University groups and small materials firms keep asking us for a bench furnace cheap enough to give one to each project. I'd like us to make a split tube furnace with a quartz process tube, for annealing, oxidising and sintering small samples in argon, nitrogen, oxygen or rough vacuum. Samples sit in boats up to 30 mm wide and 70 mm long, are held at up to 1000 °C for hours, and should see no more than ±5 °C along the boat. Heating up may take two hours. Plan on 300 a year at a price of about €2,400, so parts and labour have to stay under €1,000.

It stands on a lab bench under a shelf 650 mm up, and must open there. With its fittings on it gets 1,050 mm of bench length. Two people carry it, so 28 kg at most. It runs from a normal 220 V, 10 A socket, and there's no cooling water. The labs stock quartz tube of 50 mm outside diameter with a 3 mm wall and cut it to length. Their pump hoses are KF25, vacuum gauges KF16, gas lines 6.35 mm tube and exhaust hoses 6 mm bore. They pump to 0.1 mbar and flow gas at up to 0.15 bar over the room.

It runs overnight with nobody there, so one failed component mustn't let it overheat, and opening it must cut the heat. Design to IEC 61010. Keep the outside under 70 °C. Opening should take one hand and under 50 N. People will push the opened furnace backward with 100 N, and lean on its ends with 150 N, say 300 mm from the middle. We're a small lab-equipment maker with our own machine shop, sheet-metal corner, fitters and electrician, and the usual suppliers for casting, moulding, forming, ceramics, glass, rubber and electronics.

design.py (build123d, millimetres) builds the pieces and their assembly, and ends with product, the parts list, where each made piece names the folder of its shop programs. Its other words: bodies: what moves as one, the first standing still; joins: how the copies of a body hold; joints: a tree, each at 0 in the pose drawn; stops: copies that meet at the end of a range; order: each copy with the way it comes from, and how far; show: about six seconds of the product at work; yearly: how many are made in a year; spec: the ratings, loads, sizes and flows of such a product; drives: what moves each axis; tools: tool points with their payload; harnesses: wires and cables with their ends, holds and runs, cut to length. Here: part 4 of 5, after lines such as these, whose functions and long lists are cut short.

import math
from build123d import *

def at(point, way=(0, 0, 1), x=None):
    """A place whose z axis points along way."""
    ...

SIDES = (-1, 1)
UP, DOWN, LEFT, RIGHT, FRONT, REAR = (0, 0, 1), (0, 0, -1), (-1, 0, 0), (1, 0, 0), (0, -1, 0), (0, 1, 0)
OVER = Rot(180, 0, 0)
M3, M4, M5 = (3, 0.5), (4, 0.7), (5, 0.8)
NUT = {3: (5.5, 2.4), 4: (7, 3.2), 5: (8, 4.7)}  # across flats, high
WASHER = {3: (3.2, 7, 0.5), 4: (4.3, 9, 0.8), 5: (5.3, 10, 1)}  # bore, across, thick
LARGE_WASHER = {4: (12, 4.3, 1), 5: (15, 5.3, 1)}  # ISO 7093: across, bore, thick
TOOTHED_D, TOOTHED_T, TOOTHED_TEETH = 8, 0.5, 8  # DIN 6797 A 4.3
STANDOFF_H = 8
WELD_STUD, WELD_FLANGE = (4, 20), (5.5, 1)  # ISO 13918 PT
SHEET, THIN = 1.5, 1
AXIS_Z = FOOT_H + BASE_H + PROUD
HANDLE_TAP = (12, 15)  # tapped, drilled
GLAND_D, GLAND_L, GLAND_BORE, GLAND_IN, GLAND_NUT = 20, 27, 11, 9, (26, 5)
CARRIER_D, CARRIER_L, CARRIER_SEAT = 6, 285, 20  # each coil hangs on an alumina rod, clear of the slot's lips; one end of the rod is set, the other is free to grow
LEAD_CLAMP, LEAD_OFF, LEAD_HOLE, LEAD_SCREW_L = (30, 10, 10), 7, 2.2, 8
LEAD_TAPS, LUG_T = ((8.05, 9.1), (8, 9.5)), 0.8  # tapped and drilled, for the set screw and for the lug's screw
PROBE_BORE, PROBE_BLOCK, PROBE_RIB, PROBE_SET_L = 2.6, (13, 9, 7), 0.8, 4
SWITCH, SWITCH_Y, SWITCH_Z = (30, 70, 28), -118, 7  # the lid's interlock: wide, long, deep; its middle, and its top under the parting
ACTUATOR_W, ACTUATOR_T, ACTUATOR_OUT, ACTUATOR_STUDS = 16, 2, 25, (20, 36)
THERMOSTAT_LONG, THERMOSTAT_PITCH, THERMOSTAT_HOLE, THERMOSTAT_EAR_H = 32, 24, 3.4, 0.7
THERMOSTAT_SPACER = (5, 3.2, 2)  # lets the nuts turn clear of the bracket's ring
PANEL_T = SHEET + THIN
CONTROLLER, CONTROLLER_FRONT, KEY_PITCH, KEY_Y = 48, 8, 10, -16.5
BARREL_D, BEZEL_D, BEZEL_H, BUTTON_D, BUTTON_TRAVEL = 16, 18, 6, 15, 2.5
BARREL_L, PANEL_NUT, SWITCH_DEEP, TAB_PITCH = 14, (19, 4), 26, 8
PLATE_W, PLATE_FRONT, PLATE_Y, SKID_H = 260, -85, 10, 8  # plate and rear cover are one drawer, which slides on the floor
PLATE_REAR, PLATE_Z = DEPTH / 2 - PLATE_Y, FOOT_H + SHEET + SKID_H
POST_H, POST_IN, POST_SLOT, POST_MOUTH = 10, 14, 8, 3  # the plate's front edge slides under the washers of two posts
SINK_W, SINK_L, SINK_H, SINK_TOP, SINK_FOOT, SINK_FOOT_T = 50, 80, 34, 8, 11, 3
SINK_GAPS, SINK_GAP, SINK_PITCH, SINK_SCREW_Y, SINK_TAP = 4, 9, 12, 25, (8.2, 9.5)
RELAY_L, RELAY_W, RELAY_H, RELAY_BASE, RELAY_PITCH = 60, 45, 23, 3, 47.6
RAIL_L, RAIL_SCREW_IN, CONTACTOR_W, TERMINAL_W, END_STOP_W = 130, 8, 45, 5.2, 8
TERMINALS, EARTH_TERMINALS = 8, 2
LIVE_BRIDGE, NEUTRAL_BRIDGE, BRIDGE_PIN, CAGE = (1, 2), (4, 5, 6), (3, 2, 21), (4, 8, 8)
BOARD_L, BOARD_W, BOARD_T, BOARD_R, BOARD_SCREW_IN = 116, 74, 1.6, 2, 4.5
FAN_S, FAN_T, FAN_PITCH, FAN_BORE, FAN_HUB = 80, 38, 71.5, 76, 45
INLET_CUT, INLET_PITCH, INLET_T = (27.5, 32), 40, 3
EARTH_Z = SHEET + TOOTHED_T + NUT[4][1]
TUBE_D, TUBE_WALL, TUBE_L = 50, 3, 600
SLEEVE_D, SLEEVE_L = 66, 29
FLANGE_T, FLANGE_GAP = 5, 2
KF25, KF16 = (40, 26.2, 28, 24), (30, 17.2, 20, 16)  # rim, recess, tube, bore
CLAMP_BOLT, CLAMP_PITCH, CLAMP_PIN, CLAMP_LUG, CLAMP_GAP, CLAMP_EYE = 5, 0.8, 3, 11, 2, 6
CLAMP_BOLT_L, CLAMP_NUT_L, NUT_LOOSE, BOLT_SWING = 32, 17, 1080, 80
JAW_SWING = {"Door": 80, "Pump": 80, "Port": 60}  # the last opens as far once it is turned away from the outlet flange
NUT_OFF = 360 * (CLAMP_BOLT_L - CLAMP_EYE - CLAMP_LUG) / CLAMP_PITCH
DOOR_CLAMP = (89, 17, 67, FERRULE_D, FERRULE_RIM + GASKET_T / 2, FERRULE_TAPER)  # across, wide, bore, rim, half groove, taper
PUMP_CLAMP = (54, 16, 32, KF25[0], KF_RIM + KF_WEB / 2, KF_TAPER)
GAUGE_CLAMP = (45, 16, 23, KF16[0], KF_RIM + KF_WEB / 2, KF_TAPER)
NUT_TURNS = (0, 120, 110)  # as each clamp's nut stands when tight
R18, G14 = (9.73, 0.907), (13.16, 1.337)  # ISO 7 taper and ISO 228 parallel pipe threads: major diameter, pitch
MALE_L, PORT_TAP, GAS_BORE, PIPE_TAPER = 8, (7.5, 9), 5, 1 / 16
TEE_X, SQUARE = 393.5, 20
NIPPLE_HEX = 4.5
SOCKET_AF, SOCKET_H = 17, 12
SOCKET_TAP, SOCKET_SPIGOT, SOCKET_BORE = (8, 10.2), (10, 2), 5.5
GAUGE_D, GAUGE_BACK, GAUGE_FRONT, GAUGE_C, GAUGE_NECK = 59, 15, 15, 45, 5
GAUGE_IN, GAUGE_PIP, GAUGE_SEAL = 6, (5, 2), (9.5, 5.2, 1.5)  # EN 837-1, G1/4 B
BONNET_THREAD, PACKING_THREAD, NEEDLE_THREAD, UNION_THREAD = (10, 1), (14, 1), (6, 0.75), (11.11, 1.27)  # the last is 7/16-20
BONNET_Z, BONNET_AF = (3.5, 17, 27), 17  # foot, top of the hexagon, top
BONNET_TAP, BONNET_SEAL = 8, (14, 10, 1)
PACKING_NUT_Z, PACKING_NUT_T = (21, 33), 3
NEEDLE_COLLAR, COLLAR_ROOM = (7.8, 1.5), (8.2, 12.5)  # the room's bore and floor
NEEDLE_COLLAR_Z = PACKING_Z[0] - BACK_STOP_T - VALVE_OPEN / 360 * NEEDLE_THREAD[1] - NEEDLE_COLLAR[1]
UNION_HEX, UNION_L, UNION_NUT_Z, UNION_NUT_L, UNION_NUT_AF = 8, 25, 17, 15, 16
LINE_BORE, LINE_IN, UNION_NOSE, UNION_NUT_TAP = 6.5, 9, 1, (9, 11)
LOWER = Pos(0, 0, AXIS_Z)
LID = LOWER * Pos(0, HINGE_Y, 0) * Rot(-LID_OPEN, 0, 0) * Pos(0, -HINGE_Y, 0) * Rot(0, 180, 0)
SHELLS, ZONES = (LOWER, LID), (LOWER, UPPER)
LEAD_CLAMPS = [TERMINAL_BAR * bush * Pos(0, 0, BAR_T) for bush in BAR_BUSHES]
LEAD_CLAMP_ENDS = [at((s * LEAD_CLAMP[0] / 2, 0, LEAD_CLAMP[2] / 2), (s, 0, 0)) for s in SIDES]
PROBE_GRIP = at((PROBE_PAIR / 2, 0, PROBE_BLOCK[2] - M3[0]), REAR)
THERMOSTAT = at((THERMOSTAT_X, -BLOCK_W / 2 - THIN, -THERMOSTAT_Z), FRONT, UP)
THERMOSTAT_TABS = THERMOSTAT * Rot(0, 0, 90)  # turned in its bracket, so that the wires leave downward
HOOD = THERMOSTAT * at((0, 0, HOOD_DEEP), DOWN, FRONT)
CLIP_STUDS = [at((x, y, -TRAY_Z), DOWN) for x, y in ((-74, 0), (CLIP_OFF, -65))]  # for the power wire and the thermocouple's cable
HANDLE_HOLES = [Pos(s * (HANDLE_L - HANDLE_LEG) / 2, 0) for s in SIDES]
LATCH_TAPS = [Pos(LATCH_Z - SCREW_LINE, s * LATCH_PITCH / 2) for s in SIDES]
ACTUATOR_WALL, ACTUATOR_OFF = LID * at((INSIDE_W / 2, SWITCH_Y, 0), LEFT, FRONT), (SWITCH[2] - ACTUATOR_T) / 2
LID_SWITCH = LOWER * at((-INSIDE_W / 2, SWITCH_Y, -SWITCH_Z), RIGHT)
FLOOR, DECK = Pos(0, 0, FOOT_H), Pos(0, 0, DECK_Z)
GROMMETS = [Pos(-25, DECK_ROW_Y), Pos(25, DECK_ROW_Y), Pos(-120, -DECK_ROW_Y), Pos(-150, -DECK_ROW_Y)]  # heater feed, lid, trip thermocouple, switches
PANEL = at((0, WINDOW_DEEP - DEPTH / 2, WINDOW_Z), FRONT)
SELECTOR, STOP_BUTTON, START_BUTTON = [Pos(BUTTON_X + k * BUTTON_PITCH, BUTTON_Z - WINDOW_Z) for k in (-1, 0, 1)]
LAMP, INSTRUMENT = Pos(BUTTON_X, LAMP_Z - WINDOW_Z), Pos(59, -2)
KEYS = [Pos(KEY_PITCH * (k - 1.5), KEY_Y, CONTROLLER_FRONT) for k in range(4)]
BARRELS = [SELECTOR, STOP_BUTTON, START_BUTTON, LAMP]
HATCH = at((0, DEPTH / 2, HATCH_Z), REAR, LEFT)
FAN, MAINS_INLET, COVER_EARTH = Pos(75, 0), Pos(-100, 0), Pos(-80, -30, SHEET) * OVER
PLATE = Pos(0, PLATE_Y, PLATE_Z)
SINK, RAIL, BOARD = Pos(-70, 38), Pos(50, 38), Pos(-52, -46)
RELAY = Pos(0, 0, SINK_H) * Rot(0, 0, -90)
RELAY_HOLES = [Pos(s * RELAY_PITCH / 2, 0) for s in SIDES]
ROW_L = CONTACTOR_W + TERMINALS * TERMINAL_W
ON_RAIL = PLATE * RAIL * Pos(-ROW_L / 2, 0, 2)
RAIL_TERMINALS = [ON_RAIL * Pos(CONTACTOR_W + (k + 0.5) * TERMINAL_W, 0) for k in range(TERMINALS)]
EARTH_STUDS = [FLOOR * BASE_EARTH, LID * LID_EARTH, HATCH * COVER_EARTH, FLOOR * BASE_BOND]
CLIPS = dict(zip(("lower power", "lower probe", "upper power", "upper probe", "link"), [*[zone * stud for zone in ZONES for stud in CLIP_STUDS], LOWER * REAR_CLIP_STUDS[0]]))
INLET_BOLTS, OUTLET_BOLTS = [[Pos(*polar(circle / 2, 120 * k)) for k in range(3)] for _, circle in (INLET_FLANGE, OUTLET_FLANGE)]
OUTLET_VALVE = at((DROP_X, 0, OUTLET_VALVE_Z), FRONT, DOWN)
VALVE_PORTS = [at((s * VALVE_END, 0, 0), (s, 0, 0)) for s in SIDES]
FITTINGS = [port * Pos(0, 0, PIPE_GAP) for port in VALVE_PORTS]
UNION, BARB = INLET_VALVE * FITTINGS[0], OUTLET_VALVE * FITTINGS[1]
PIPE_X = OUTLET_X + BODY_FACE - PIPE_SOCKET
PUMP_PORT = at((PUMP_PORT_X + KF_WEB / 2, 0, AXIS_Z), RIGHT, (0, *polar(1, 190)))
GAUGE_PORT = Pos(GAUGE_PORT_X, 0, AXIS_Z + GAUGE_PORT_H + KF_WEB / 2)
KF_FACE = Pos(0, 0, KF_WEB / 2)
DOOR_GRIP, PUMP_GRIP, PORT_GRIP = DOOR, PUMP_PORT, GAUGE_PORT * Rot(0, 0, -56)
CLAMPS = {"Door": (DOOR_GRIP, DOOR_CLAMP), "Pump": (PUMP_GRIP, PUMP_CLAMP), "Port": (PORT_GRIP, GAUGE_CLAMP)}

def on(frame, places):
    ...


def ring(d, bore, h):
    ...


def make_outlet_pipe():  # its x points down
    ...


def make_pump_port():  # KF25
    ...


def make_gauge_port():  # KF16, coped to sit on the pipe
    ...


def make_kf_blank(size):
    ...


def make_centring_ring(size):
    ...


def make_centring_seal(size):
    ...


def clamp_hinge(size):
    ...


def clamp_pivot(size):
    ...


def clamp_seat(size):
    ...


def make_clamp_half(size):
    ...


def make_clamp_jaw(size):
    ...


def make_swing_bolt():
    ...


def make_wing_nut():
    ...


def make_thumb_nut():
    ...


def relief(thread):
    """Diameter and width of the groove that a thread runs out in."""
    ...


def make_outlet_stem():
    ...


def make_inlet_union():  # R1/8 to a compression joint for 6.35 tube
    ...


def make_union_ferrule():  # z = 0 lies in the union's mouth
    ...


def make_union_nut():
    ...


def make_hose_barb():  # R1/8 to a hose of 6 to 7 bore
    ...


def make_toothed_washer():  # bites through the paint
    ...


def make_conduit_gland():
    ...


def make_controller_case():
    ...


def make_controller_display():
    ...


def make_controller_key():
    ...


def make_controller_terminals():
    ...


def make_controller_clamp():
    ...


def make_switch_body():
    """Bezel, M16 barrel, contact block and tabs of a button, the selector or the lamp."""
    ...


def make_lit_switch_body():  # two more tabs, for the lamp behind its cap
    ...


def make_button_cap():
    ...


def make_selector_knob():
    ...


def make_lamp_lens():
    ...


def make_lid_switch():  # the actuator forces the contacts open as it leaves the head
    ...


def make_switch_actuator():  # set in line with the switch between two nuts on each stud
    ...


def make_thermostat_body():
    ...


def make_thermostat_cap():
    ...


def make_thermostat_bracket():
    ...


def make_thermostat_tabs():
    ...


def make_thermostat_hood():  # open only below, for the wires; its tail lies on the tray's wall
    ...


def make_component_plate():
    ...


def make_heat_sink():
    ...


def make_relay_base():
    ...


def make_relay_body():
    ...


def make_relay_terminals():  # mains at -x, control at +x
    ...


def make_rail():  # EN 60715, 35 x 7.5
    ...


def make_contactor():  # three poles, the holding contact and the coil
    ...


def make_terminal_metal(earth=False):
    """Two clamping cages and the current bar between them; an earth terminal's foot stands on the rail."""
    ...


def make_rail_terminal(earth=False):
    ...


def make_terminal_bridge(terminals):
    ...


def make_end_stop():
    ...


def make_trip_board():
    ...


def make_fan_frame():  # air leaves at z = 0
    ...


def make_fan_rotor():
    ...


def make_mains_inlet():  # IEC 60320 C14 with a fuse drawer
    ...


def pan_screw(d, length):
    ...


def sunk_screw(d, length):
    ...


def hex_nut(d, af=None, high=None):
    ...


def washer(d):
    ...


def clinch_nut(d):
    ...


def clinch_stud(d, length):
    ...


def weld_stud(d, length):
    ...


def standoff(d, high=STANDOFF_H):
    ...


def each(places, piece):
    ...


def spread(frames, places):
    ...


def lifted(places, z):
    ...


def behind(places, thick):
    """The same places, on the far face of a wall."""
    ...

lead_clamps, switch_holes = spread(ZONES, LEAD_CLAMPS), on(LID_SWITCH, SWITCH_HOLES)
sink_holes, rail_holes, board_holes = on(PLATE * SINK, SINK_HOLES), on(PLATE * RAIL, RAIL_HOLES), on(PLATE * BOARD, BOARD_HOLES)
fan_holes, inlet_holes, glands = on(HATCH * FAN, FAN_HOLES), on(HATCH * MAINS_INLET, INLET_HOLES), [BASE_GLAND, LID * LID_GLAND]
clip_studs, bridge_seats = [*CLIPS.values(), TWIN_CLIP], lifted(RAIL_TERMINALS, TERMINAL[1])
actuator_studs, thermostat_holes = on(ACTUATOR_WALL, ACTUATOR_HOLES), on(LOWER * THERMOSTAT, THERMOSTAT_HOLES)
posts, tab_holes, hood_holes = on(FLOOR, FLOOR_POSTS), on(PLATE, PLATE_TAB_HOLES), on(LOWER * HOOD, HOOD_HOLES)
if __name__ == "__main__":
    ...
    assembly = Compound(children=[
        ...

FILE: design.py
        UNION * make_inlet_union(),  # Inlet union-1
        UNION * Pos(0, 0, UNION_L) * make_union_ferrule(),  # Union ferrule-1
        UNION * Pos(0, 0, UNION_NUT_Z) * make_union_nut(),  # Union nut-1
        at((PIPE_X, 0, AXIS_Z), RIGHT, DOWN) * make_outlet_pipe(),  # Outlet pipe-1
        OUTLET_VALVE * FITTINGS[0] * make_outlet_stem(),  # Outlet stem-1
        BARB * make_hose_barb(),  # Hose barb-1
        PUMP_PORT * OVER * KF_FACE * make_pump_port(),  # Pump port-1
        PUMP_PORT * make_centring_ring(KF25),  # Pump ring-1
        PUMP_PORT * make_centring_seal(KF25),  # Pump O-ring-1
        PUMP_PORT * KF_FACE * make_kf_blank(KF25),  # Pump blank-1
        GAUGE_PORT * OVER * KF_FACE * make_gauge_port(),  # Gauge port-1
        GAUGE_PORT * make_centring_ring(KF16),  # Port ring-1
        GAUGE_PORT * make_centring_seal(KF16),  # Port O-ring-1
        GAUGE_PORT * KF_FACE * make_kf_blank(KF16),  # Port blank-1
        DOOR_GRIP * make_clamp_half(DOOR_CLAMP),  # Door clamp-1
        DOOR_GRIP * make_clamp_jaw(DOOR_CLAMP),  # Door clamp jaw-1
        DOOR_GRIP * clamp_pivot(DOOR_CLAMP) * make_swing_bolt(),  # Door clamp bolt-1
        DOOR_GRIP * clamp_seat(DOOR_CLAMP) * Rot(0, 0, NUT_TURNS[0]) * make_thumb_nut(),  # Door clamp nut-1
        PUMP_GRIP * make_clamp_half(PUMP_CLAMP),  # Pump clamp-1
        PUMP_GRIP * make_clamp_jaw(PUMP_CLAMP),  # Pump clamp jaw-1
        PUMP_GRIP * clamp_pivot(PUMP_CLAMP) * make_swing_bolt(),  # Pump clamp bolt-1
        PUMP_GRIP * clamp_seat(PUMP_CLAMP) * Rot(0, 0, NUT_TURNS[1]) * make_wing_nut(),  # Pump clamp nut-1
        PORT_GRIP * make_clamp_half(GAUGE_CLAMP),  # Port clamp-1
        PORT_GRIP * make_clamp_jaw(GAUGE_CLAMP),  # Port clamp jaw-1
        PORT_GRIP * clamp_pivot(GAUGE_CLAMP) * make_swing_bolt(),  # Port clamp bolt-1
        PORT_GRIP * clamp_seat(GAUGE_CLAMP) * Rot(0, 0, NUT_TURNS[2]) * make_wing_nut(),  # Port clamp nut-1
        PANEL * INSTRUMENT * make_controller_case(),  # Controller-1
        PANEL * INSTRUMENT * Pos(0, 0, CONTROLLER_FRONT) * make_controller_display(),  # Controller display-1
        *each(on(PANEL * INSTRUMENT, KEYS), make_controller_key()),  # Controller key
        PANEL * INSTRUMENT * make_controller_terminals(),  # Controller terminals-1
        PANEL * INSTRUMENT * Pos(0, 0, -PANEL_T) * make_controller_clamp(),  # Controller clip-1
        PANEL * SELECTOR * make_switch_body(),  # Selector-1
        PANEL * SELECTOR * make_selector_knob(),  # Selector knob-1
        PANEL * STOP_BUTTON * make_lit_switch_body(),  # Stop switch-1
        PANEL * STOP_BUTTON * make_button_cap(),  # Stop button-1
        PANEL * START_BUTTON * make_switch_body(),  # Start switch-1
        PANEL * START_BUTTON * make_button_cap(),  # Start button-1
        PANEL * LAMP * make_switch_body(),  # Lamp-1
        PANEL * LAMP * make_lamp_lens(),  # Lamp lens-1
        *each(behind(on(PANEL, BARRELS), PANEL_T), hex_nut(BARREL_D, *PANEL_NUT)),  # Panel nut
        LID_SWITCH * make_lid_switch(),  # Lid switch-1
        *each(behind(switch_holes, SHEET), pan_screw(4, 35)),  # Switch screw
        *each(lifted(switch_holes, SWITCH[2]), washer(4)),  # Switch washer
        *each(lifted(switch_holes, SWITCH[2] + WASHER[4][2]), hex_nut(4)),  # Switch nut
        ACTUATOR_WALL * Pos(0, 0, ACTUATOR_OFF) * make_switch_actuator(),  # Switch actuator-1
        *each(actuator_studs, weld_stud(*WELD_STUD)),  # Switch stud
        *each(lifted(actuator_studs, ACTUATOR_OFF - NUT[4][1]) + lifted(actuator_studs, ACTUATOR_OFF + ACTUATOR_T), hex_nut(4)),  # Actuator nut
        LOWER * THERMOSTAT_TABS * make_thermostat_body(),  # Fan thermostat-1
        LOWER * THERMOSTAT * make_thermostat_cap(),  # Thermostat cap-1
        LOWER * THERMOSTAT * make_thermostat_bracket(),  # Thermostat bracket-1
        LOWER * THERMOSTAT_TABS * make_thermostat_tabs(),  # Thermostat tabs-1
        *each(lifted(thermostat_holes, -THIN), clinch_stud(3, 8)),  # Thermostat stud
        *each(lifted(thermostat_holes, THERMOSTAT_EAR_H), ring(*THERMOSTAT_SPACER)),  # Thermostat spacer
        *each(lifted(thermostat_holes, THERMOSTAT_EAR_H + THERMOSTAT_SPACER[2]), hex_nut(3)),  # Thermostat nut
        LOWER * HOOD * make_thermostat_hood(),  # Thermostat hood-1
        *each(lifted(hood_holes, -THIN), clinch_stud(3, 8)),  # Hood stud
        *each(lifted(hood_holes, THIN), washer(3)),  # Hood washer
        *each(lifted(hood_holes, THIN + WASHER[3][2]), hex_nut(3)),  # Hood nut
        *each(glands, make_conduit_gland()),  # Conduit gland
        *each(behind(glands, SHEET), hex_nut(GLAND_D, *GLAND_NUT)),  # Gland nut
        *each(EARTH_STUDS, clinch_stud(4, 12)),  # Earth stud
        *each(lifted(EARTH_STUDS, SHEET), make_toothed_washer()),  # Earth washer
        *each(spread(EARTH_STUDS, [Pos(0, 0, z) for z in (SHEET + TOOTHED_T, EARTH_Z + LUG_T)]), hex_nut(4)),  # Earth nut
        PLATE * make_component_plate(),  # Component plate-1
        *each(posts, standoff(4, POST_H)),  # Plate standoff
        *each(lifted(posts, POST_H), ring(*LARGE_WASHER[4])),  # Plate washer
        *each(lifted(posts, POST_H + LARGE_WASHER[4][2]), pan_screw(4, 8)),  # Plate screw
        *each(lifted(tab_holes, SHEET), pan_screw(4, 8)),  # Drawer screw
        *each(behind(sink_holes + rail_holes + tab_holes, SHEET), clinch_nut(4)),  # Plate nut
        PLATE * SINK * make_heat_sink(),  # Heat sink-1
        *each(lifted(sink_holes, SINK_FOOT_T), pan_screw(4, 8)),  # Sink screw
        PLATE * SINK * RELAY * make_relay_base(),  # Relay base-1
        PLATE * SINK * RELAY * make_relay_body(),  # Solid state relay-1
        PLATE * SINK * RELAY * make_relay_terminals(),  # Relay terminals-1
        *each(lifted(on(PLATE * SINK * RELAY, RELAY_HOLES), RELAY_BASE), pan_screw(4, 10)),  # Relay screw
        PLATE * RAIL * make_rail(),  # Rail-1
        *each(lifted(rail_holes, THIN), pan_screw(4, 6)),  # Rail screw
        ON_RAIL * Pos(CONTACTOR_W / 2, 0) * make_contactor(),  # Contactor-1
        *each(RAIL_TERMINALS[:-EARTH_TERMINALS], make_rail_terminal()),  # Rail terminal
        *each(RAIL_TERMINALS[:-EARTH_TERMINALS], make_terminal_metal()),  # Rail terminal contact
        *each(RAIL_TERMINALS[-EARTH_TERMINALS:], make_rail_terminal(earth=True)),  # Earth terminal
        *each(RAIL_TERMINALS[-EARTH_TERMINALS:], make_terminal_metal(earth=True)),  # Earth terminal contact
        bridge_seats[LIVE_BRIDGE[0] - 1] * make_terminal_bridge(LIVE_BRIDGE),  # Live bridge-1
        bridge_seats[NEUTRAL_BRIDGE[0] - 1] * make_terminal_bridge(NEUTRAL_BRIDGE),  # Neutral bridge-1
        *each([ON_RAIL * Pos(x, 0) for x in (-END_STOP_W / 2, ROW_L + END_STOP_W / 2)], make_end_stop()),  # Rail end stop
        PLATE * BOARD * Pos(0, 0, STANDOFF_H - SHEET) * make_trip_board(),  # Trip board-1
        *each(lifted(board_holes, -SHEET), standoff(3)),  # Board standoff
        *each(lifted(board_holes, STANDOFF_H - SHEET + BOARD_T), pan_screw(3, 6)),  # Board screw
        HATCH * FAN * Pos(0, 0, -FAN_T) * make_fan_frame(),  # Fan frame-1
        HATCH * FAN * Pos(0, 0, -FAN_T) * make_fan_rotor(),  # Fan rotor-1
        *each(lifted(fan_holes, SHEET) + behind(fan_holes, FAN_T), make_toothed_washer()),  # Fan washer
        *each(lifted(fan_holes, SHEET + TOOTHED_T), pan_screw(4, 45)),  # Fan screw
        *each(behind(fan_holes, FAN_T + TOOTHED_T), hex_nut(4)),  # Fan nut
        HATCH * MAINS_INLET * Pos(0, 0, SHEET) * make_mains_inlet(),  # Mains inlet-1
        *each(lifted(inlet_holes, SHEET + INLET_T), sunk_screw(3, 10)),  # Mains inlet screw
        *each(behind(inlet_holes, 0), hex_nut(3)),  # Mains inlet nut
    ])


# ---------------------------------------------------------------- product


def spot(place, offset=(0, 0, 0)):
    return [round(v, 4) for v in (place * Pos(offset)).position]


def aim(place, way=UP):
    return [round(v, 6) for v in (place * Pos(way)).position - place.position]


def lot(name, count=1, k=0):
    """The k-th lot of so many copies."""
    return [f"{name}-{k * count + n + 1}" for n in range(count)]


def lots(k, *names):
    """The k-th lot of each name, or of each (name, count)."""
    return [copy for name in names for copy in (lot(*name, k) if isinstance(name, tuple) else lot(name, 1, k))]


def on_tray(name, k):
    """The clips' studs or nuts of the lower (0) or upper (1) tray."""
    return lot(name, len(CLIP_STUDS), k) + lot(name, 1, len(ZONES) * len(CLIP_STUDS) + k)


def made(material, finish, *names):
    return {name: {"folder": name.lower().replace(" ", "_"), "material": material, "finish": finish} for name in names}


def standard(size, *names, **more):
    return {name: {"bought": size, **more} for name in names}


def unit(title, *parts):
    return {name: {"bought": title, "material": material, "finish": finish, "grams": grams} for name, material, finish, grams in parts}


def male(size, z0, z1, place=Pos()):
    return {"male": True, "d": size[0], "pitch": size[1], "from": spot(place, (0, 0, z0)), "to": spot(place, (0, 0, z1))}


def female(size, z0, z1, place=Pos()):
    return {**male(size, z0, z1, place), "male": False}


def clamp_unit(name, title, half, nut):
    return unit(title, *[(f"{name} clamp{part}", SS304, "chrome", grams) for part, grams in (("", half), (" jaw", half), (" bolt", 6), (" nut", nut))])


SS304, SS316, STEEL, FIBRE, ELEMENT = "stainless steel 304", "stainless steel 316", "steel DC01", "ceramic fibre board", "kanthal FeCrAl"
# At the 1200 C peak the wire runs at 1270 to 1300 C. It is of the 1400 C grade (A-1), and the board round it is bought prefired and rigidised.
GRADES = {FIBRE: "alumina fibre, class 1500 C, prefired and rigidised", ELEMENT: "A-1, 1400 C, 1.45 ohm mm2/m"}
CASE_PAINT, BLACK_PAINT, FIBRE_WHITE, CERAMIC_WHITE = "#d2d3d6 paint", "#26282b paint", "#e6e4dc plastic", "#efece2 plastic"

PIECES = {
    **made(STEEL, CASE_PAINT, "Base wrapper", "Base back", "Floor", "Deck", "Panel well", "Lid wrapper", "Lid back", "Notch liner", "Ledge", "Lid stop", "Rear cover", "Top cover"),
    **made("mild steel S235", CASE_PAINT, "Wall rib"),
    **made(STEEL, BLACK_PAINT, "Collar cover", "Arm", "Rear leg", "Support", "Saddle"),
    **made("aluminium 5052-H32", "#303336 paint", "Fascia"),
    **made("aluminium 6063-T6", "aluminium", "Handle", "Heat sink"),
    **made("galvanised steel DX51D", "zinc steel", "Component plate"),
    **made("aluminium 5052-H32", "aluminium", "Heat shield"),
    **made(SS304, "stainless", "Tray", "Collar spacer", "Lead clamp", "Thermostat hood"),
    **made(SS304, "chrome", "Vent strip"),
    **made(FIBRE, FIBRE_WHITE, "Heater block", "End block", "Lid end block", "Backing board", "Collar", "Tube plug"),
    **made(ELEMENT, "dark grey steel", "Heating coil", "Short link", "Long link", "Coil lead"),
    **made("ceramic steatite", CERAMIC_WHITE, "Terminal bar"),
    **made(SS304, "stainless", "Inlet sleeve", "Outlet sleeve", "Ring spacer", "Inlet body", "Outlet body", "Door cap", "Outlet pipe", "Pump port", "Gauge port",
           "Inlet stem", "Outlet stem"),
    **made("PTFE", "white plastic", "End cushion"),
    **made("FR4", "green plastic", "Trip board"),
    **unit("fused quartz tube 50 x 44 x 600, ends fire-polished", ("Quartz tube", "quartz glass", "clear", 585)),
    **unit("O-ring 49 x 5, silicone VMQ 60", ("Tube O-ring", "silicone rubber", "#b5482f plastic", 4)),
    **unit("needle valve Rc1/8, stainless 316, orifice 3, PTFE packing, bar handle, cleaned for oxygen", ("Bonnet seal", "copper", "copper", 0.7), ("Valve packing", "PTFE", "white plastic", 0.6),
           *[(name, SS316, "stainless", grams) for name, grams in (("Valve body", 65), ("Valve bonnet", 16), ("Valve needle", 12), ("Packing nut", 13), ("Valve bar", 42))]),
    **unit("gauge tee Rc1/8 with a G1/4 socket, stainless 316", ("Gauge tee", SS316, "stainless", 68), ("Gauge socket", SS316, "stainless", 13)),
    **unit("hexagon nipple R1/8, stainless 316", ("Nipple", SS316, "stainless", 12)),
    **unit("compression fitting R1/8 for 6.35 tube, stainless 316", ("Inlet union", SS316, "stainless", 21), ("Union ferrule", SS316, "stainless", 1.2), ("Union nut", SS316, "stainless", 15)),
    **unit("hose barb R1/8 for hose of 6 to 7 bore, stainless 316", ("Hose barb", SS316, "stainless", 24)),
    **unit("flat sealing ring EN 837-1 for G1/4, 9.5 x 5.2 x 1.5, copper", ("Gauge seal", "copper", "copper", 0.7)),
    **unit("clamp gasket ISO 2852 size 63.5, silicone VMQ", ("Door gasket", "silicone rubber", "white plastic", 5)),
    **unit("KF25 centring ring with O-ring 28 x 5, FKM", ("Pump ring", SS304, "stainless", 7.6), ("Pump O-ring", "FKM rubber", "black rubber", 3.8)),
    **unit("KF16 centring ring with O-ring 18 x 5, FKM", ("Port ring", SS304, "stainless", 2.5), ("Port O-ring", "FKM rubber", "black rubber", 2.6)),
    **unit("KF blank flange KF25, stainless", ("Pump blank", SS304, "stainless", 42)),
    **unit("KF blank flange KF16, stainless", ("Port blank", SS304, "stainless", 21)),
    **clamp_unit("Door", "hinged clamp ISO 2852 size 63.5, thumb nut", 145, 48),
    **clamp_unit("Pump", "stainless swing clamp for KF25, wing nut", 84, 14),
    **clamp_unit("Port", "stainless swing clamp for KF16, wing nut", 74, 14),
    **unit("Bourdon gauge 60 mm, -1 to 1.5 bar, G1/4 below", ("Gauge stem", "brass", "brass", 40), ("Gauge case", SS304, "chrome", 65), ("Gauge dial", "aluminium", "white paint", 4),
           ("Gauge pointer", "aluminium", "black paint", 0.2), ("Gauge window", "glass", "clear", 8)),
    **unit("butt hinge 41 x 46, chromed, four countersunk holes", ("Base hinge leaf", "zinc alloy", "chrome", 24), ("Lid hinge leaf", "zinc alloy", "chrome", 24),
           ("Hinge pin", SS304, "stainless", 3)),
    **unit("toggle latch 21 mm with wire bail, stainless", ("Latch base", SS304, "chrome", 6), ("Latch lever", SS304, "chrome", 11), ("Latch bail", SS304, "chrome", 2)),
    **unit("keeper for a 21 mm toggle latch, stainless", ("Keeper", SS304, "chrome", 2)),
    **unit("rubber foot 25 x 15 with steel washer, for M5", ("Foot", "rubber", "black rubber", 7)),
    **unit("rubber buffer 20 x 10 with steel washer, for M4", ("Buffer", "rubber", "black rubber", 3)),
    **unit("silicone quick-fit grommet 20 x 15 for 1.5 sheet", ("Grommet", "silicone rubber", "black rubber", 1.5)),
    **unit("conduit gland M20 x 1.5, straight", ("Conduit gland", "nylon", "black plastic", 14)),
    **unit("lock nut M20 x 1.5", ("Gland nut", "nylon", "black plastic", 2)),
    **unit("type K thermocouple, 2.5 mm wire, alumina insulators",  # GB/T 2614: 1100 C steady, 1200 C peak, as the furnace
           ("Control thermocouple", "nickel alloy", "blackened steel", 9), ("Trip thermocouple", "nickel alloy", "blackened steel", 9),
           ("Probe stem", "alumina", CERAMIC_WHITE, 14), ("Probe bead", "alumina", CERAMIC_WHITE, 3), ("Probe tip", "alumina", CERAMIC_WHITE, 3.5)),
    **unit("alumina rod 6 x 285, C799", ("Coil carrier", "alumina", CERAMIC_WHITE, 31)),
    **unit("ceramic terminal head 40 mm, two stainless poles, for a thermocouple", ("Probe head", "ceramic steatite", CERAMIC_WHITE, 19), ("Probe terminal", SS304, "stainless", 6)),
    **unit("ceramic spacer 6 x 3.2 x 5, steatite", ("Probe head spacer", "ceramic steatite", CERAMIC_WHITE, 0.3)),
    **unit("programmable PID temperature controller 48 x 48, 230 V 5 W, type K, 12 V output, alarm contact", ("Controller", "ABS", "#55585c plastic", 104), ("Controller display", "polycarbonate", "#15171a plastic", 5),
           ("Controller key", "ABS", "#56707c plastic", 0.2), ("Controller terminals", "brass", "zinc steel", 7)),
    **unit("panel clip for a 48 x 48 instrument", ("Controller clip", "ABS", "white plastic", 6)),
    **unit("selector switch 16 mm, two positions, 250 V 3 A", ("Selector", "nylon", "black plastic", 8), ("Selector knob", "nylon", "black plastic", 2)),
    **unit("push button 16 mm, red, break contact, 250 V 3 A, lit 12 V DC 15 mA", ("Stop switch", "nylon", "black plastic", 9), ("Stop button", "polycarbonate", "#a8201a plastic", 1)),
    **unit("push button 16 mm, green, make contact, 250 V 3 A", ("Start switch", "nylon", "black plastic", 8), ("Start button", "polycarbonate", "#127a5a plastic", 1)),
    **unit("indicator lamp 16 mm, green LED, 230 V", ("Lamp", "nylon", "black plastic", 7), ("Lamp lens", "polycarbonate", "green, lit", 2)),
    **unit("panel nut M16 x 1", ("Panel nut", "nylon", "black plastic", 1)),
    **unit("safety door switch 30 x 70, tongue operated, positive opening to IEC 60947-5-1, 250 V 3 A, with leads", ("Lid switch", "PA6-GF30", "black plastic", 70)),
    **unit("straight actuator tongue 16 x 2 for a door interlock, radius 200 and over", ("Switch actuator", SS304, "blackened steel", 16)),
    **unit("bimetal disc thermostat, 50 C, closes when hot, 10 A", ("Fan thermostat", "phenolic", "black plastic", 2.4), ("Thermostat cap", "aluminium", "aluminium", 0.8),
           ("Thermostat bracket", "zinc steel", "zinc steel", 1.5), ("Thermostat tabs", "tinned brass", "tin", 1.4)),
    **unit("round spacer 5 x 3.2 x 2, stainless", ("Thermostat spacer", SS304, "stainless", 0.2)),
    **unit("solid state relay 25 A, 24 to 380 V AC, control 3 to 32 V DC", ("Relay base", "aluminium", "aluminium", 20.5), ("Solid state relay", "PBT", "black plastic", 75),
           ("Relay terminals", "brass", "zinc steel", 7.6)),
    **unit("DIN rail 35 x 7.5, 130 long", ("Rail", "steel", "zinc steel", 44)),
    **unit("mini contactor, 3 poles 9 A and 1 NO, coil 230 V", ("Contactor", "nylon", "grey plastic", 180)),
    **unit("screw terminal 2.5 mm2 for a 35 mm rail, 24 A, with bridge shaft", ("Rail terminal", "nylon", "grey plastic", 4), ("Rail terminal contact", "brass", "zinc steel", 4)),
    **unit("earth terminal 2.5 mm2 for a 35 mm rail, green-yellow", ("Earth terminal", "nylon", "#7fa53a plastic", 4), ("Earth terminal contact", "brass", "zinc steel", 6)),
    **unit("plug-in bridge, 2 poles, pitch 5.2, 24 A", ("Live bridge", "copper", "red plastic", 1.9)),
    **unit("plug-in bridge, 3 poles, pitch 5.2, 24 A", ("Neutral bridge", "copper", "blue plastic", 2.9)),
    **unit("P-clip 4 mm for M4, stainless with glass fibre liner", ("Cable clip", SS304, "stainless", 1.9)),
    **unit("P-clip 7 mm for M4, stainless with glass fibre liner", ("Twin clip", SS304, "stainless", 2.8)),
    **unit("toothed lock washer DIN 6797 A 4.3", *[(name, "spring steel", "zinc steel", 0.1) for name in ("Earth washer", "Fan washer", "Rear cover washer", "Top cover washer")]),
    **unit("large or penny washer ISO7093 M5, 15 x 1, zinc steel", ("Handle washer", "steel", "zinc steel", 1.2)),
    **unit("large or penny washer ISO7093 M4, 12 x 1, zinc steel", ("Plate washer", "steel", "zinc steel", 0.8)),
    **unit("weld stud M4 x 20, ISO 13918 PT, steel 4.8, copper plated", ("Switch stud", "mild steel S235", "copper plated steel", 2)),
    **unit("end clip for a 35 mm rail, screwless", ("Rail end stop", "nylon", "grey plastic", 7)),
    **unit("axial fan 80 x 80 x 38 with shaded-pole motor, 230 V 13 W, 48 m3/h", ("Fan frame", "aluminium", "black paint", 192), ("Fan rotor", "PBT", "black plastic", 118)),
    **unit("IEC appliance inlet C14, 10 A, with fuse T10A, screwed, 6.3 mm tabs", ("Mains inlet", "nylon", "black plastic", 18)),
    **standard("ISO7045 M3x6", "Latch screw", "Board screw"),
    **standard("ISO7045 M3x8", "Keeper screw"),
    **standard("ISO7045 M3x10", "Lead clamp screw", finish="stainless"),
    **standard("ISO7045 M4x6", "Shield screw", "Rail screw"),
    **standard("ISO7045 M4x8", "Rear cover screw", "Top cover screw", "Plate screw", "Drawer screw", "Sink screw"),
    **standard("ISO7045 M4x8", "Strip screw", "Lug screw", finish="stainless"),
    **standard("ISO7045 M4x10", "Relay screw"),
    **standard("ISO7045 M4x12", "Buffer screw"),
    **standard("ISO7045 M4x16", "Saddle screw"),
    **standard("ISO7045 M4x30", "Collar screw", finish="stainless"),
    **standard("ISO7045 M4x35", "Switch screw"),
    **standard("ISO7045 M4x45", "Fan screw"),
    **standard("ISO7045 M5x10", "Foot screw", "Arm screw", "Leg screw"),
    **standard("ISO7045 M5x12", "Support screw", "Handle screw"),
    **standard("ISO4762 M5x16", "Outlet screw", finish="stainless"),
    **standard("ISO4762 M5x20", "Inlet screw", finish="stainless"),
    **standard("ISO4762 M5x25", "Anchor screw", finish="stainless"),
    **standard("ISO10642 M3x10", "Mains inlet screw"),
    **standard("ISO10642 M4x10", "Hinge screw", finish="stainless"),
    **standard("ISO4026 M3x4", "Probe set screw", finish="stainless"),
    **standard("ISO4026 M4x8", "Lead set screw", finish="stainless"),
    **standard("ISO4032 M3", "Keeper nut", "Mains inlet nut"),
    **standard("ISO4032 M3", "Probe head nut", "Thermostat nut", "Hood nut", finish="stainless"),
    **standard("ISO10511 M4", "Buffer nut"),
    **standard("ISO4032 M4", "Saddle nut", "Earth nut", "Fan nut", "Switch nut", "Actuator nut"),
    **standard("ISO4032 M4", "Terminal bar nut", "Clip nut", finish="stainless"),
    **standard("ISO4032 M5", "Support nut", "Anchor nut"),
    **standard("ISO7089 M3", "Keeper washer"),
    **standard("ISO7089 M3", "Hood washer", finish="stainless"),
    **standard("ISO7089 M4", "Saddle washer", "Switch washer"),
    **standard("ISO7089 M5", "Support washer", "Anchor washer"),
    **standard("DIN137 M4", "Lug washer", finish="stainless"),
    **standard("CLINCH M4", "Rear cover nut", "Top cover nut", "Hinge nut", "Collar nut", "Strip nut", "Plate nut"),
    **standard("CLINCH M5", "Foot nut", "Arm nut", "Leg nut"),
    **standard("STUD M3x8", "Thermostat stud", "Hood stud", finish="stainless"),
    **standard("STUD M3x15", "Probe head stud", finish="stainless"),
    **standard("STUD M4x8", "Clip stud", finish="stainless"),
    **standard("STUD M4x12", "Terminal bar stud", finish="stainless"),
    **standard("STUD M4x12", "Earth stud"),
    **standard("STANDOFF M3x8", "Board standoff"),
    **standard("STANDOFF M4x8", "Shield standoff"),
    **standard("STANDOFF M4x10", "Plate standoff"),
}
PIPE_END = male(R18, -relief(R18)[1], -MALE_L)
THREADS = {
    "Handle": [female(M5, 0, HANDLE_TAP[0], hole) for hole in HANDLE_HOLES],
    "Heat sink": [female(M4, 0, -SINK_TAP[0], hole) for hole in on(RELAY, RELAY_HOLES)],
    "Lead clamp": [female(M3, 0, LEAD_CLAMP[2]), *[female(M4, 0, -deep, end) for end, (deep, _) in zip(LEAD_CLAMP_ENDS, LEAD_TAPS)]],
    "Probe terminal": [female(M3, PROBE_BLOCK[1] / 2, 0, PROBE_GRIP)],
    "Latch base": [female(M3, 0, 3, hole) for hole in LATCH_TAPS],
    "Switch stud": [male(M4, 2, WELD_STUD[1])],
    "Inlet sleeve": [female(M5, SLEEVE_L, SLEEVE_L - FLANGE_T, bolt) for bolt in INLET_BOLTS],
    "Outlet sleeve": [female(M5, SLEEVE_L, SLEEVE_L - FLANGE_T, bolt) for bolt in OUTLET_BOLTS],
    **{name: [PIPE_END] for name in ("Inlet stem", "Outlet stem", "Hose barb")},
    "Nipple": [PIPE_END, male(R18, NIPPLE_HEX + relief(R18)[1], NIPPLE_HEX + MALE_L)],
    "Inlet union": [PIPE_END, male(UNION_THREAD, UNION_HEX + relief(UNION_THREAD)[1], UNION_L - UNION_NOSE)],
    "Union nut": [female(UNION_THREAD, 0, UNION_NUT_TAP[0])],
    "Gauge tee": [female(R18, 0, -PORT_TAP[0], port) for port in VALVE_PORTS],
    "Gauge socket": [female(G14, SOCKET_H, SOCKET_H - SOCKET_TAP[0])],
    "Gauge stem": [male(G14, GAUGE_NECK, -GAUGE_IN)],
    "Valve body": [*[female(R18, 0, -PORT_TAP[0], port) for port in VALVE_PORTS], female(BONNET_THREAD, SQUARE / 2, SQUARE / 2 - BONNET_TAP)],
    "Valve bonnet": [male(BONNET_THREAD, SQUARE / 2 + BONNET_SEAL[2] - relief(BONNET_THREAD)[1], BONNET_Z[0]), male(PACKING_THREAD, BONNET_Z[1] + relief(PACKING_THREAD)[1], BONNET_Z[2]),
                     female(NEEDLE_THREAD, BONNET_Z[0], COLLAR_ROOM[1])],
    "Valve needle": [male(NEEDLE_THREAD, NEEDLE_COLLAR_Z - relief(NEEDLE_THREAD)[1], BONNET_Z[0])],
    "Packing nut": [female(PACKING_THREAD, PACKING_NUT_Z[0], PACKING_NUT_Z[1] - PACKING_NUT_T)],
    **{f"{name} clamp bolt": [male(M5, 10, CLAMP_BOLT_L, at((0, 0, 0), FRONT))] for name in CLAMPS},
    **{f"{name} clamp nut": [female(M5, 0, 17 if name == "Door" else 10)] for name in CLAMPS},
    **{name: [male((BARREL_D, 1), 0, -BARREL_L)] for name in ("Selector", "Stop switch", "Start switch", "Lamp")},
    "Panel nut": [female((BARREL_D, 1), 0, PANEL_NUT[1])],
    "Conduit gland": [male((GLAND_D, 1.5), 0, -GLAND_IN)],
    "Gland nut": [female((GLAND_D, 1.5), 0, GLAND_NUT[1])],
}

GAS_WALLS = lots(0, "Quartz tube", "Inlet body", "Outlet body", "Door cap", "Outlet pipe", "Pump port", "Gauge port", "Inlet stem", "Outlet stem", "Gauge tee", "Gauge socket",
                 "Nipple", ("Valve body", 2))
TERMINAL_CASES, TERMINAL_CONTACTS = [lots(0, (f"Rail terminal{part}", TERMINALS - EARTH_TERMINALS), (f"Earth terminal{part}", EARTH_TERMINALS)) for part in ("", " contact")]
LID_COPIES = lots(0, "Lid wrapper", "Lid back", "Top cover", ("Top cover washer", 6), ("Top cover screw", 6), ("Top cover nut", 6), "Handle", ("Handle washer", 2), ("Handle screw", 2), "Latch base",
                  ("Latch screw", 2), ("Lid hinge leaf", 2), "Switch actuator", ("Switch stud", 2), ("Actuator nut", 4), "Control thermocouple", "Twin clip", ("Lid end block", 2)) + \
             on_tray("Clip stud", 1) + on_tray("Clip nut", 1) + \
             lots(1, ("Notch liner", 2), ("Ledge", 2), ("Hinge screw", 4), ("Hinge nut", 4), ("Collar", 2), ("Collar cover", 2), ("Collar screw", 4), ("Collar nut", 4),
                  ("Vent strip", 2), ("Strip screw", 6), ("Strip nut", 6), "Tray", "Backing board", "Heater block", ("Heating coil", 4), ("Coil carrier", 4),
                  ("Short link", 2), "Long link", ("Coil lead", 2), "Terminal bar", ("Terminal bar stud", 2), ("Terminal bar nut", 2), ("Lead clamp", 2), ("Lead set screw", 2),
                  ("Lead clamp screw", 2), ("Lug washer", 2), ("Lug screw", 2), "Probe head", ("Probe terminal", 2), ("Probe set screw", 2), ("Probe head stud", 2), ("Probe head nut", 2),
                  ("Probe head spacer", 2), "Probe stem", "Probe bead", "Probe tip", "Heat shield", ("Shield standoff", 4), ("Shield screw", 4),
                  ("Cable clip", 2), "Conduit gland", "Gland nut", "Earth stud", "Earth washer", ("Earth nut", 2), ("Wall rib", 2), ("Collar spacer", 4))
END_BLOCK_COPIES = (lot("End block", 2), lot("Lid end block", 2))
VALVE_FIXED, VALVE_MOVING = ("Valve body", "Bonnet seal", "Valve bonnet", "Valve packing", "Packing nut"), ("Valve needle", "Valve bar")
DOOR_COPIES = lots(0, "Door cap", "Inlet stem", "Gauge tee", "Gauge socket", "Gauge seal", "Gauge stem", "Gauge case", "Gauge dial", "Gauge window", "Nipple", *VALVE_FIXED,
                   "Inlet union", "Union ferrule", "Union nut")
DOOR_UNDONE = {"door nut": NUT_LOOSE, "door bolt": BOLT_SWING, "door jaw": JAW_SWING["Door"]}


def join(how, host, copies):
    return [[copy, host, how] for copy in copies]


def half_joins(k):
    """What base (0) and lid (1) have alike."""
    wrapper, back = lots(0, *(f"{('Base', 'Lid')[k]} {name}" for name in ("wrapper", "back")))
    front, rear = lot("Ledge", 2, k)
    heater, tray, long_link = lots(k, "Heater block", "Tray", "Long link")
    coils = lot("Heating coil", 4, k)
    return [
        *join("weld", wrapper, [back, front, *lots(k, ("Notch liner", 2), ("Wall rib", 2))]),
        *join("weld", back, [rear, *lot("Wall rib", 2, k)]),
        *join("press", wrapper, lot("Collar nut", 4, k)),  # every pressed nut, stud and standoff is clinched: the sheet flows into its groove
        *join("press", front, lot("Strip nut", 3, 2 * k)),
        *join("press", rear, lot("Strip nut", 3, 2 * k + 1) + lot("Hinge nut", 4, k)),
        *join("press", tray, lots(k, ("Terminal bar stud", 2), ("Probe head stud", 2)) + on_tray("Clip stud", k)),
        *join("glue", heater, END_BLOCK_COPIES[k] + lots(k, "Backing board")),  # no glue, but refractory cement for 1400 C; it seals the joints, and tray and strips carry the fibre
        *join("glue", END_BLOCK_COPIES[k][0], lot("Coil carrier", 4, k)),  # the same cement
        *join("weld", long_link, coils[1:3]),
        *[pair for link, ends in zip(lot("Short link", 2, k), (coils[:2], coils[2:])) for pair in join("weld", link, ends)],
        *[[lead, coil, "weld"] for lead, coil in zip(lot("Coil lead", 2, k), coils[::3])],
    ]


def joint(name, kind, parent, place, way, span, **more):
    return {"name": name, "type": kind, "on": parent, "moves": name, "at": spot(place), "axis": aim(place, way), **({"range": span} if span else {}), **more}

def clamp_joints(name):
    (place, size), (jaw, bolt, nut) = CLAMPS[name], (f"{name.lower()} {part}" for part in ("jaw", "bolt", "nut"))
    host, tight = "door clamp" if name == "Door" else "cabinet", [f"{name} clamp nut-1", f"{name} clamp jaw-1"]
    return [
        joint(bolt, "hinge", host, place * clamp_pivot(size), UP, [0, BOLT_SWING], after={nut: NUT_LOOSE}, holds_by=tight),
        joint(nut, "screw", bolt, place * clamp_seat(size), UP, [0, NUT_OFF], pitch=CLAMP_PITCH, comes_out=True),
        joint(jaw, "hinge", host, place * clamp_hinge(size), DOWN, [0, JAW_SWING[name]], after={nut: NUT_LOOSE, bolt: BOLT_SWING}, holds_by=tight),
    ]


def put(copies, way, travel=20, frame=Pos()):
    return {"put": [copies] if isinstance(copies, str) else copies, "from": aim(frame, way), "travel": travel}


def lead_in(copies, frame, *moves):
    """Straight moves, from the place outward."""
    return {"put": [copies] if isinstance(copies, str) else copies, "path": [aim(frame, move) for move in moves]}


def group(name, first, *steps):
    return {"group": name, "steps": [{"put": [first]}, *steps]}


def both(name, count, k, ways, travel, frame=Pos()):
    """Two lots that come from opposite sides."""
    return [put(lot(name, count, 2 * k + n), way, travel, frame) for n, way in enumerate(ways)]


def ledge_steps(k):
    frame, (front, rear) = SHELLS[k], lot("Ledge", 2, k)
    return [
        *[lead_in(lot("Collar nut", 2, 2 * k + n), frame, (-25 * s, 0, 0), (0, 0, 80)) for n, s in enumerate(SIDES)],
        *[lead_in(rib, frame, (-30 * s, -30, 0), (0, 0, 120)) for rib, s in zip(lot("Wall rib", 2, k), SIDES)],
        *both("Notch liner", 1, k, (UP, UP), 60, frame),
        group(f"front ledge {k + 1}", front, put(lot("Strip nut", 3, 2 * k), DOWN, 10, frame)),
        lead_in(f"@front ledge {k + 1}", frame, (0, 30, 0), (0, 0, 50)),
        group(f"rear ledge {k + 1}", rear, put(lot("Strip nut", 3, 2 * k + 1), DOWN, 10, frame), put(lot("Hinge nut", 4, k), FRONT, 10, frame)),
        lead_in(f"@rear ledge {k + 1}", frame, (0, -30, 0), (0, 0, 50)),
    ]


def gland_steps(k):
    return [
        put(lot("Conduit gland", 1, k), REAR, 20, SHELLS[k]),
        lead_in(lot("Gland nut", 1, k), SHELLS[k], (0, -60, 0), (0, 0, 130)),
    ]


def hot_zone_steps(k):
    zone, frame = ZONES[k], SHELLS[k]
    probe = [("Trip thermocouple-1", "Control thermocouple-1")[k], *lots(k, "Probe stem", "Probe bead", "Probe tip")]
    studs, nuts = [on_tray(name, k) for name in ("Clip stud", "Clip nut")]
    hairpins = (2 * k, 2 * k + 1)
    thermostat = [] if k else [put(lots(0, ("Thermostat stud", 2), ("Hood stud", 2)), REAR), put(lots(0, "Fan thermostat", "Thermostat cap", "Thermostat bracket", "Thermostat tabs"), FRONT),
                               put(lot("Thermostat spacer", 2), FRONT), put(lot("Thermostat nut", 2), FRONT)]
    hood = [] if k else [lead_in("Thermostat hood-1", frame, (0, -8, 0), (0, 0, 20), (0, 7, 0), (0, 0, 80)),
                         *[lead_in(lot(name, 2), frame, (0, -12, 0), (0, 0, 60)) for name in ("Hood washer", "Hood nut")]]
    return [
        group(f"tray {k + 1}", f"Tray-{k + 1}", put(lots(k, ("Terminal bar stud", 2), ("Probe head stud", 2)) + studs, UP, 20, zone), *thermostat),
        group(f"terminals {k + 1}", f"Terminal bar-{k + 1}", put(lot("Lead clamp", 2, k), DOWN, 20, zone), put(lot("Lead clamp screw", 2, k), UP, 20, zone)),
        *[group(f"hairpin {n + 1}", f"Short link-{n + 1}", put(lot("Heating coil", 2, n), LEFT, 30, zone)) for n in hairpins],  # welded on the bench
        group(f"hot zone {k + 1}", f"Heater block-{k + 1}",
              *[put(f"@hairpin {n + 1}", RIGHT, CARRIER_L, zone) for n in hairpins],
              put(lots(k, "Long link", ("Coil lead", 2)), LEFT, 30, zone),  # for these welds the coils' free ends are drawn out of the block, and spring back
              put(lot("Coil carrier", 4, k), RIGHT, CARRIER_L, zone),
              *[put(copy, way, 20, zone) for copy, way in zip(END_BLOCK_COPIES[k], (LEFT, RIGHT))],
              put(lot("Backing board", 1, k), DOWN, 40, zone),
              put(f"@tray {k + 1}", DOWN, 110, zone),
              put(f"@terminals {k + 1}", DOWN, 30, zone),
              put(lot("Terminal bar nut", 2, k), DOWN, 20, zone),
              put(lot("Lead set screw", 2, k), LEFT, 15, zone),
              *[put(lot(name, 2, k), RIGHT, 15, zone) for name in ("Lug washer", "Lug screw")],
              put(lot("Probe head spacer", 2, k), DOWN, 20, zone),
              put(lots(k, "Probe head", ("Probe terminal", 2)), DOWN, 20, zone),
              put(lot("Probe head nut", 2, k), DOWN, 15, zone),
              put(lot("Cable clip", 2, k) + [(f"Cable clip-{len(CLIPS)}", "Twin clip-1")[k]], DOWN, 15, zone),
              put(nuts, DOWN, 15, zone),
              put(probe, UP, 120, zone),
              *both("Probe set screw", 1, k, (REAR, FRONT), 6, zone)),
        put(f"@hot zone {k + 1}", UP, 120, frame),
        *hood,
        put(lot("Vent strip", 2, k), UP, 20, frame),
        put(lot("Strip screw", 6, k), UP, 20, frame),
        *both("Collar", 1, k, (LEFT, RIGHT), 20, frame),
        *both("Collar spacer", 2, k, (LEFT, RIGHT), 30, frame),
        *both("Collar cover", 1, k, (LEFT, RIGHT), 30, frame),
        *both("Collar screw", 2, k, (LEFT, RIGHT), 40, frame),
    ]


def seal_steps(k, name):
    way, (inner, outer) = (LEFT, RIGHT)[k], lot("Tube O-ring", 2, k)
    return [put(copy, way, 50) for copy in (f"{name} sleeve-1", inner, f"Ring spacer-{k + 1}", outer, f"End cushion-{k + 1}")]


def clamp_steps(name):
    """The open clamp is laid on the rims; its jaw is swung shut, then its bolt."""
    place, size = CLAMPS[name]
    return [  # it comes riveted together
        put(f"{name} clamp-1", REAR, 50, place),
        {**put(f"{name} clamp jaw-1", UP, 25, place), "turn": {"at": spot(place * clamp_hinge(size)), "axis": aim(place, DOWN), "angle": JAW_SWING[name]}},
        {**put([f"{name} clamp bolt-1", f"{name} clamp nut-1"], RIGHT, 30, place), "turn": {"at": spot(place * clamp_pivot(size)), "axis": aim(place), "angle": BOLT_SWING}},
    ]


ORDER = [
    # cabinet
    {"put": ["Base wrapper-1"]},
    *both("Arm nut", 4, 0, (RIGHT, LEFT), 10),
    *both("Leg nut", 2, 0, (RIGHT, LEFT), 10),
    *both("Wall rib", 1, 2, (RIGHT, LEFT), 20),
    group("deck", "Deck-1", put(lot("Shield standoff", 4), DOWN)),
    put("@deck", DOWN, 120),
    group("back", "Base back-1", put(lot("Rear cover nut", 4), FRONT)),
    put("@back", REAR),
    put("Panel well-1", REAR),
    *ledge_steps(0),
    group("floor", "Floor-1", put(lot("Foot nut", 2), UP), put(["Earth stud-1", "Earth stud-4", *lot("Plate standoff", 2)], DOWN),
          *[put(lot(name, 2), UP) for name in ("Plate washer", "Plate screw")]),
    put("@floor", DOWN),
    put(lot("Lid stop", 2), REAR),
    *[group(f"leg {k + 1}", f"Rear leg-{k + 1}", put(lot("Foot nut", 2, 1)[k], UP)) for k in range(2)],
    *[put(f"@leg {k + 1}", way) for k, way in enumerate((LEFT, RIGHT))],
    *both("Leg screw", 2, 0, (LEFT, RIGHT), 20),
    put(lot("Foot", 4), DOWN),
    put(lot("Foot screw", 4), DOWN, 30),
    put(lot("Buffer", 2), UP),
    put(lot("Buffer screw", 2), UP),
    put(lot("Buffer nut", 2), DOWN),
    put("Keeper-1", FRONT),
    put(lot("Keeper screw", 2), FRONT),
    *[lead_in(lot(name, 2), LOWER, (0, 60, 0), (0, 0, 40)) for name in ("Keeper washer", "Keeper nut")],
    put(lot("Grommet", len(GROMMETS)), UP),
    lead_in("Lid switch-1", LOWER, (15, 0, 0), (0, 60, 0), (0, 0, 90)),
    put(lot("Switch screw", 2), LEFT, 40),
    *[lead_in(lot(name, 2), LOWER, (15, 0, 0), (0, 60, 0), (0, 0, 90)) for name in ("Switch washer", "Switch nut")],
    *gland_steps(0),
    *[lead_in(copy, FLOOR, (0, 0, 20), (-40, 0, 0), (0, 150, 0)) for k in (0, 3) for copy in lots(k, "Earth washer", ("Earth nut", 2))],
    # controls
    put("Fascia-1", FRONT),
    put(lots(0, "Controller", "Controller display", ("Controller key", 4), "Controller terminals"), FRONT, 110),
    put("Controller clip-1", REAR, 85),
    *[put(lots(0, *pair), FRONT, 50) for pair in (("Selector", "Selector knob"), ("Stop switch", "Stop button"), ("Start switch", "Start button"), ("Lamp", "Lamp lens"))],
    put(lot("Panel nut", 4), REAR, 35),
    # lid
    group("lid back", "Lid back-1", put("Earth stud-2", REAR, 20, LID)),
    group("lid", "Lid wrapper-1",
          put("@lid back", REAR, 30, LID),
          *[lead_in(lot("Top cover nut", 6)[n::2], LID, (0, 0, 10), (0, 40 * s, 0), (0, 0, -40)) for n, s in enumerate(SIDES)],
          lead_in(lot("Switch stud", 2), LID, (-25, 0, 0), (0, 0, 60)),
          *ledge_steps(1),
          *[lead_in(copies, LID, (-25, 0, 0), (0, 0, 60)) for copies in (lot("Actuator nut", 2), "Switch actuator-1", lot("Actuator nut", 2, 1))],
          put("Handle-1", FRONT, 20, LID),
          put(lots(0, "Latch base", "Latch lever", "Latch bail"), FRONT, 20, LID),
          lead_in(lot("Handle washer", 2), LID, (0, 60, 0), (0, 0, 130)),
          lead_in(lots(0, ("Handle screw", 2), ("Latch screw", 2)), LID, (0, 60, 0), (0, 0, 130)),
          *gland_steps(1),
          *[lead_in(copy, LID, (0, -60, 0), (0, 0, 130)) for copy in lots(1, "Earth washer", ("Earth nut", 2))],
          *hot_zone_steps(1)),
    *[put(lots(k, "Base hinge leaf", "Lid hinge leaf", "Hinge pin"), REAR, 160) for k in range(2)],
    put(lot("Hinge screw", 4), REAR),
    put("@lid", FRONT, 60, LID),
    put(lot("Hinge screw", 4, 1), REAR, 20, LID),
    put("Heat shield-1", UP, 130),
    put(lot("Shield screw", 4), UP),
    *hot_zone_steps(0),
    group("top cover", "Top cover-1", put(lot("Shield standoff", 4, 1), DOWN, 20, LID), put("Heat shield-2", UP, 20, LID), put(lot("Shield screw", 4, 1), UP, 20, LID)),
    put("@top cover", DOWN, 20, LID),
    *[put(lot(name, 6), DOWN, 20, LID) for name in ("Top cover washer", "Top cover screw")],
    group("rear cover", "Rear cover-1",
          put("Earth stud-3", REAR),
          *[put(copy, FRONT) for copy in lots(2, "Earth washer", ("Earth nut", 2))],
          put(["Fan frame-1", "Fan rotor-1"], FRONT),
          put("Mains inlet-1", REAR, 40),
          *both("Fan washer", 4, 0, (REAR, FRONT), 10),
          put(lots(0, ("Fan screw", 4), ("Mains inlet screw", 2)), REAR, 40),
          put(lots(0, ("Fan nut", 4), ("Mains inlet nut", 2)), FRONT, 35)),
    group("drawer", "Component plate-1",
          put(lots(0, ("Plate nut", 6), ("Board standoff", 4)), DOWN),
          put(lot("Plate nut", 2, 3), FRONT),
          put(lots(0, "Heat sink", "Rail", "Trip board"), UP),
          put(lots(0, ("Sink screw", 4), ("Rail screw", 2), ("Board screw", 4)), UP, 45),
          put(lots(0, "Relay base", "Solid state relay", "Relay terminals"), UP),
          put(lot("Relay screw", 2), UP, 35),
          *[put(copy, RIGHT, RAIL_L) for copy in ("Rail end stop-1", "Contactor-1", *map(list, zip(TERMINAL_CASES, TERMINAL_CONTACTS)), "Rail end stop-2")],
          put(lots(0, "Live bridge", "Neutral bridge"), UP, 25),
          put("@rear cover", REAR, 50),
          put(lot("Drawer screw", 2), REAR)),
    put("@drawer", REAR, PLATE_REAR - PLATE_FRONT + 10),
    *[put(lot(name, 4), REAR) for name in ("Rear cover washer", "Rear cover screw")],
    # arms
    *both("Arm", 1, 0, (LEFT, RIGHT), 30),
    *both("Arm screw", 4, 0, (LEFT, RIGHT), 20),
    put(lot("Support", 2), UP),
    put(lot("Support screw", 8), UP),
    put(lot("Support washer", 8), DOWN),
    put(lot("Support nut", 8), DOWN),
    put(lot("Saddle", 2), UP, 40),
    *both("Saddle washer", 2, 0, (LEFT, RIGHT), 20),
    *both("Saddle screw", 2, 0, (LEFT, RIGHT), 20),
    *both("Saddle nut", 2, 0, (RIGHT, LEFT), 20),
    # process tube
    group("outlet", "Outlet body-1", put("Outlet pipe-1", RIGHT), put("Pump port-1", RIGHT), put("Gauge port-1", UP), put("Outlet stem-1", DOWN)),
    group("tube", "Quartz tube-1",
          *seal_steps(0, "Inlet"), put("Inlet body-1", LEFT), put([*lot("Inlet screw", 2), "Anchor screw-1"], LEFT, 60),
          *seal_steps(1, "Outlet"), put("@outlet", RIGHT), put([*lot("Outlet screw", 2), "Anchor screw-2"], RIGHT, 30)),
    put("@tube", UP, 80),  # the supports are then drawn out against the flanges and tightened
    *[step for name in ("Anchor washer", "Anchor nut") for step in both(name, 1, 0, (RIGHT, LEFT), 20)],
    put(lots(1, *VALVE_FIXED, *VALVE_MOVING), DOWN),
    put("Hose barb-1", DOWN),
    put(["Pump ring-1", "Pump O-ring-1"], RIGHT),
    put("Pump blank-1", RIGHT),
    *clamp_steps("Pump"),
    put(["Port ring-1", "Port O-ring-1"], UP),
    put("Port blank-1", UP),
    *clamp_steps("Port"),
    group("door", "Door cap-1",
          *[put(copy, LEFT) for copy in ("Inlet stem-1", lots(0, "Gauge tee", "Gauge socket"), "Nipple-1", lots(0, *VALVE_FIXED, *VALVE_MOVING))],
          put(lots(0, "Inlet union", "Union ferrule", "Union nut"), LEFT),
          put("Gauge seal-1", UP),
          put(lots(0, "Gauge stem", "Gauge case", "Gauge dial", "Gauge pointer", "Gauge window"), UP)),
    *[put(copy, LEFT, TUBE_L) for copy in reversed(lot("Tube plug", 2))],
    put("Door gasket-1", LEFT),
    put("@door", LEFT),
    *clamp_steps("Door"),
]


def lug(k, n):
    """The ring terminal on the front (0) or rear (1) lead clamp of the lower (0) or upper (1) element."""
    side = (1 - n, n)[k]
    face = ZONES[k] * LEAD_CLAMPS[side] * LEAD_CLAMP_ENDS[1]
    return {"on": lot("Lead clamp", 2, k)[side], "by": "ring M4", "at": spot(face), "out": aim(SHELLS[k], REAR), "row": aim(face)}
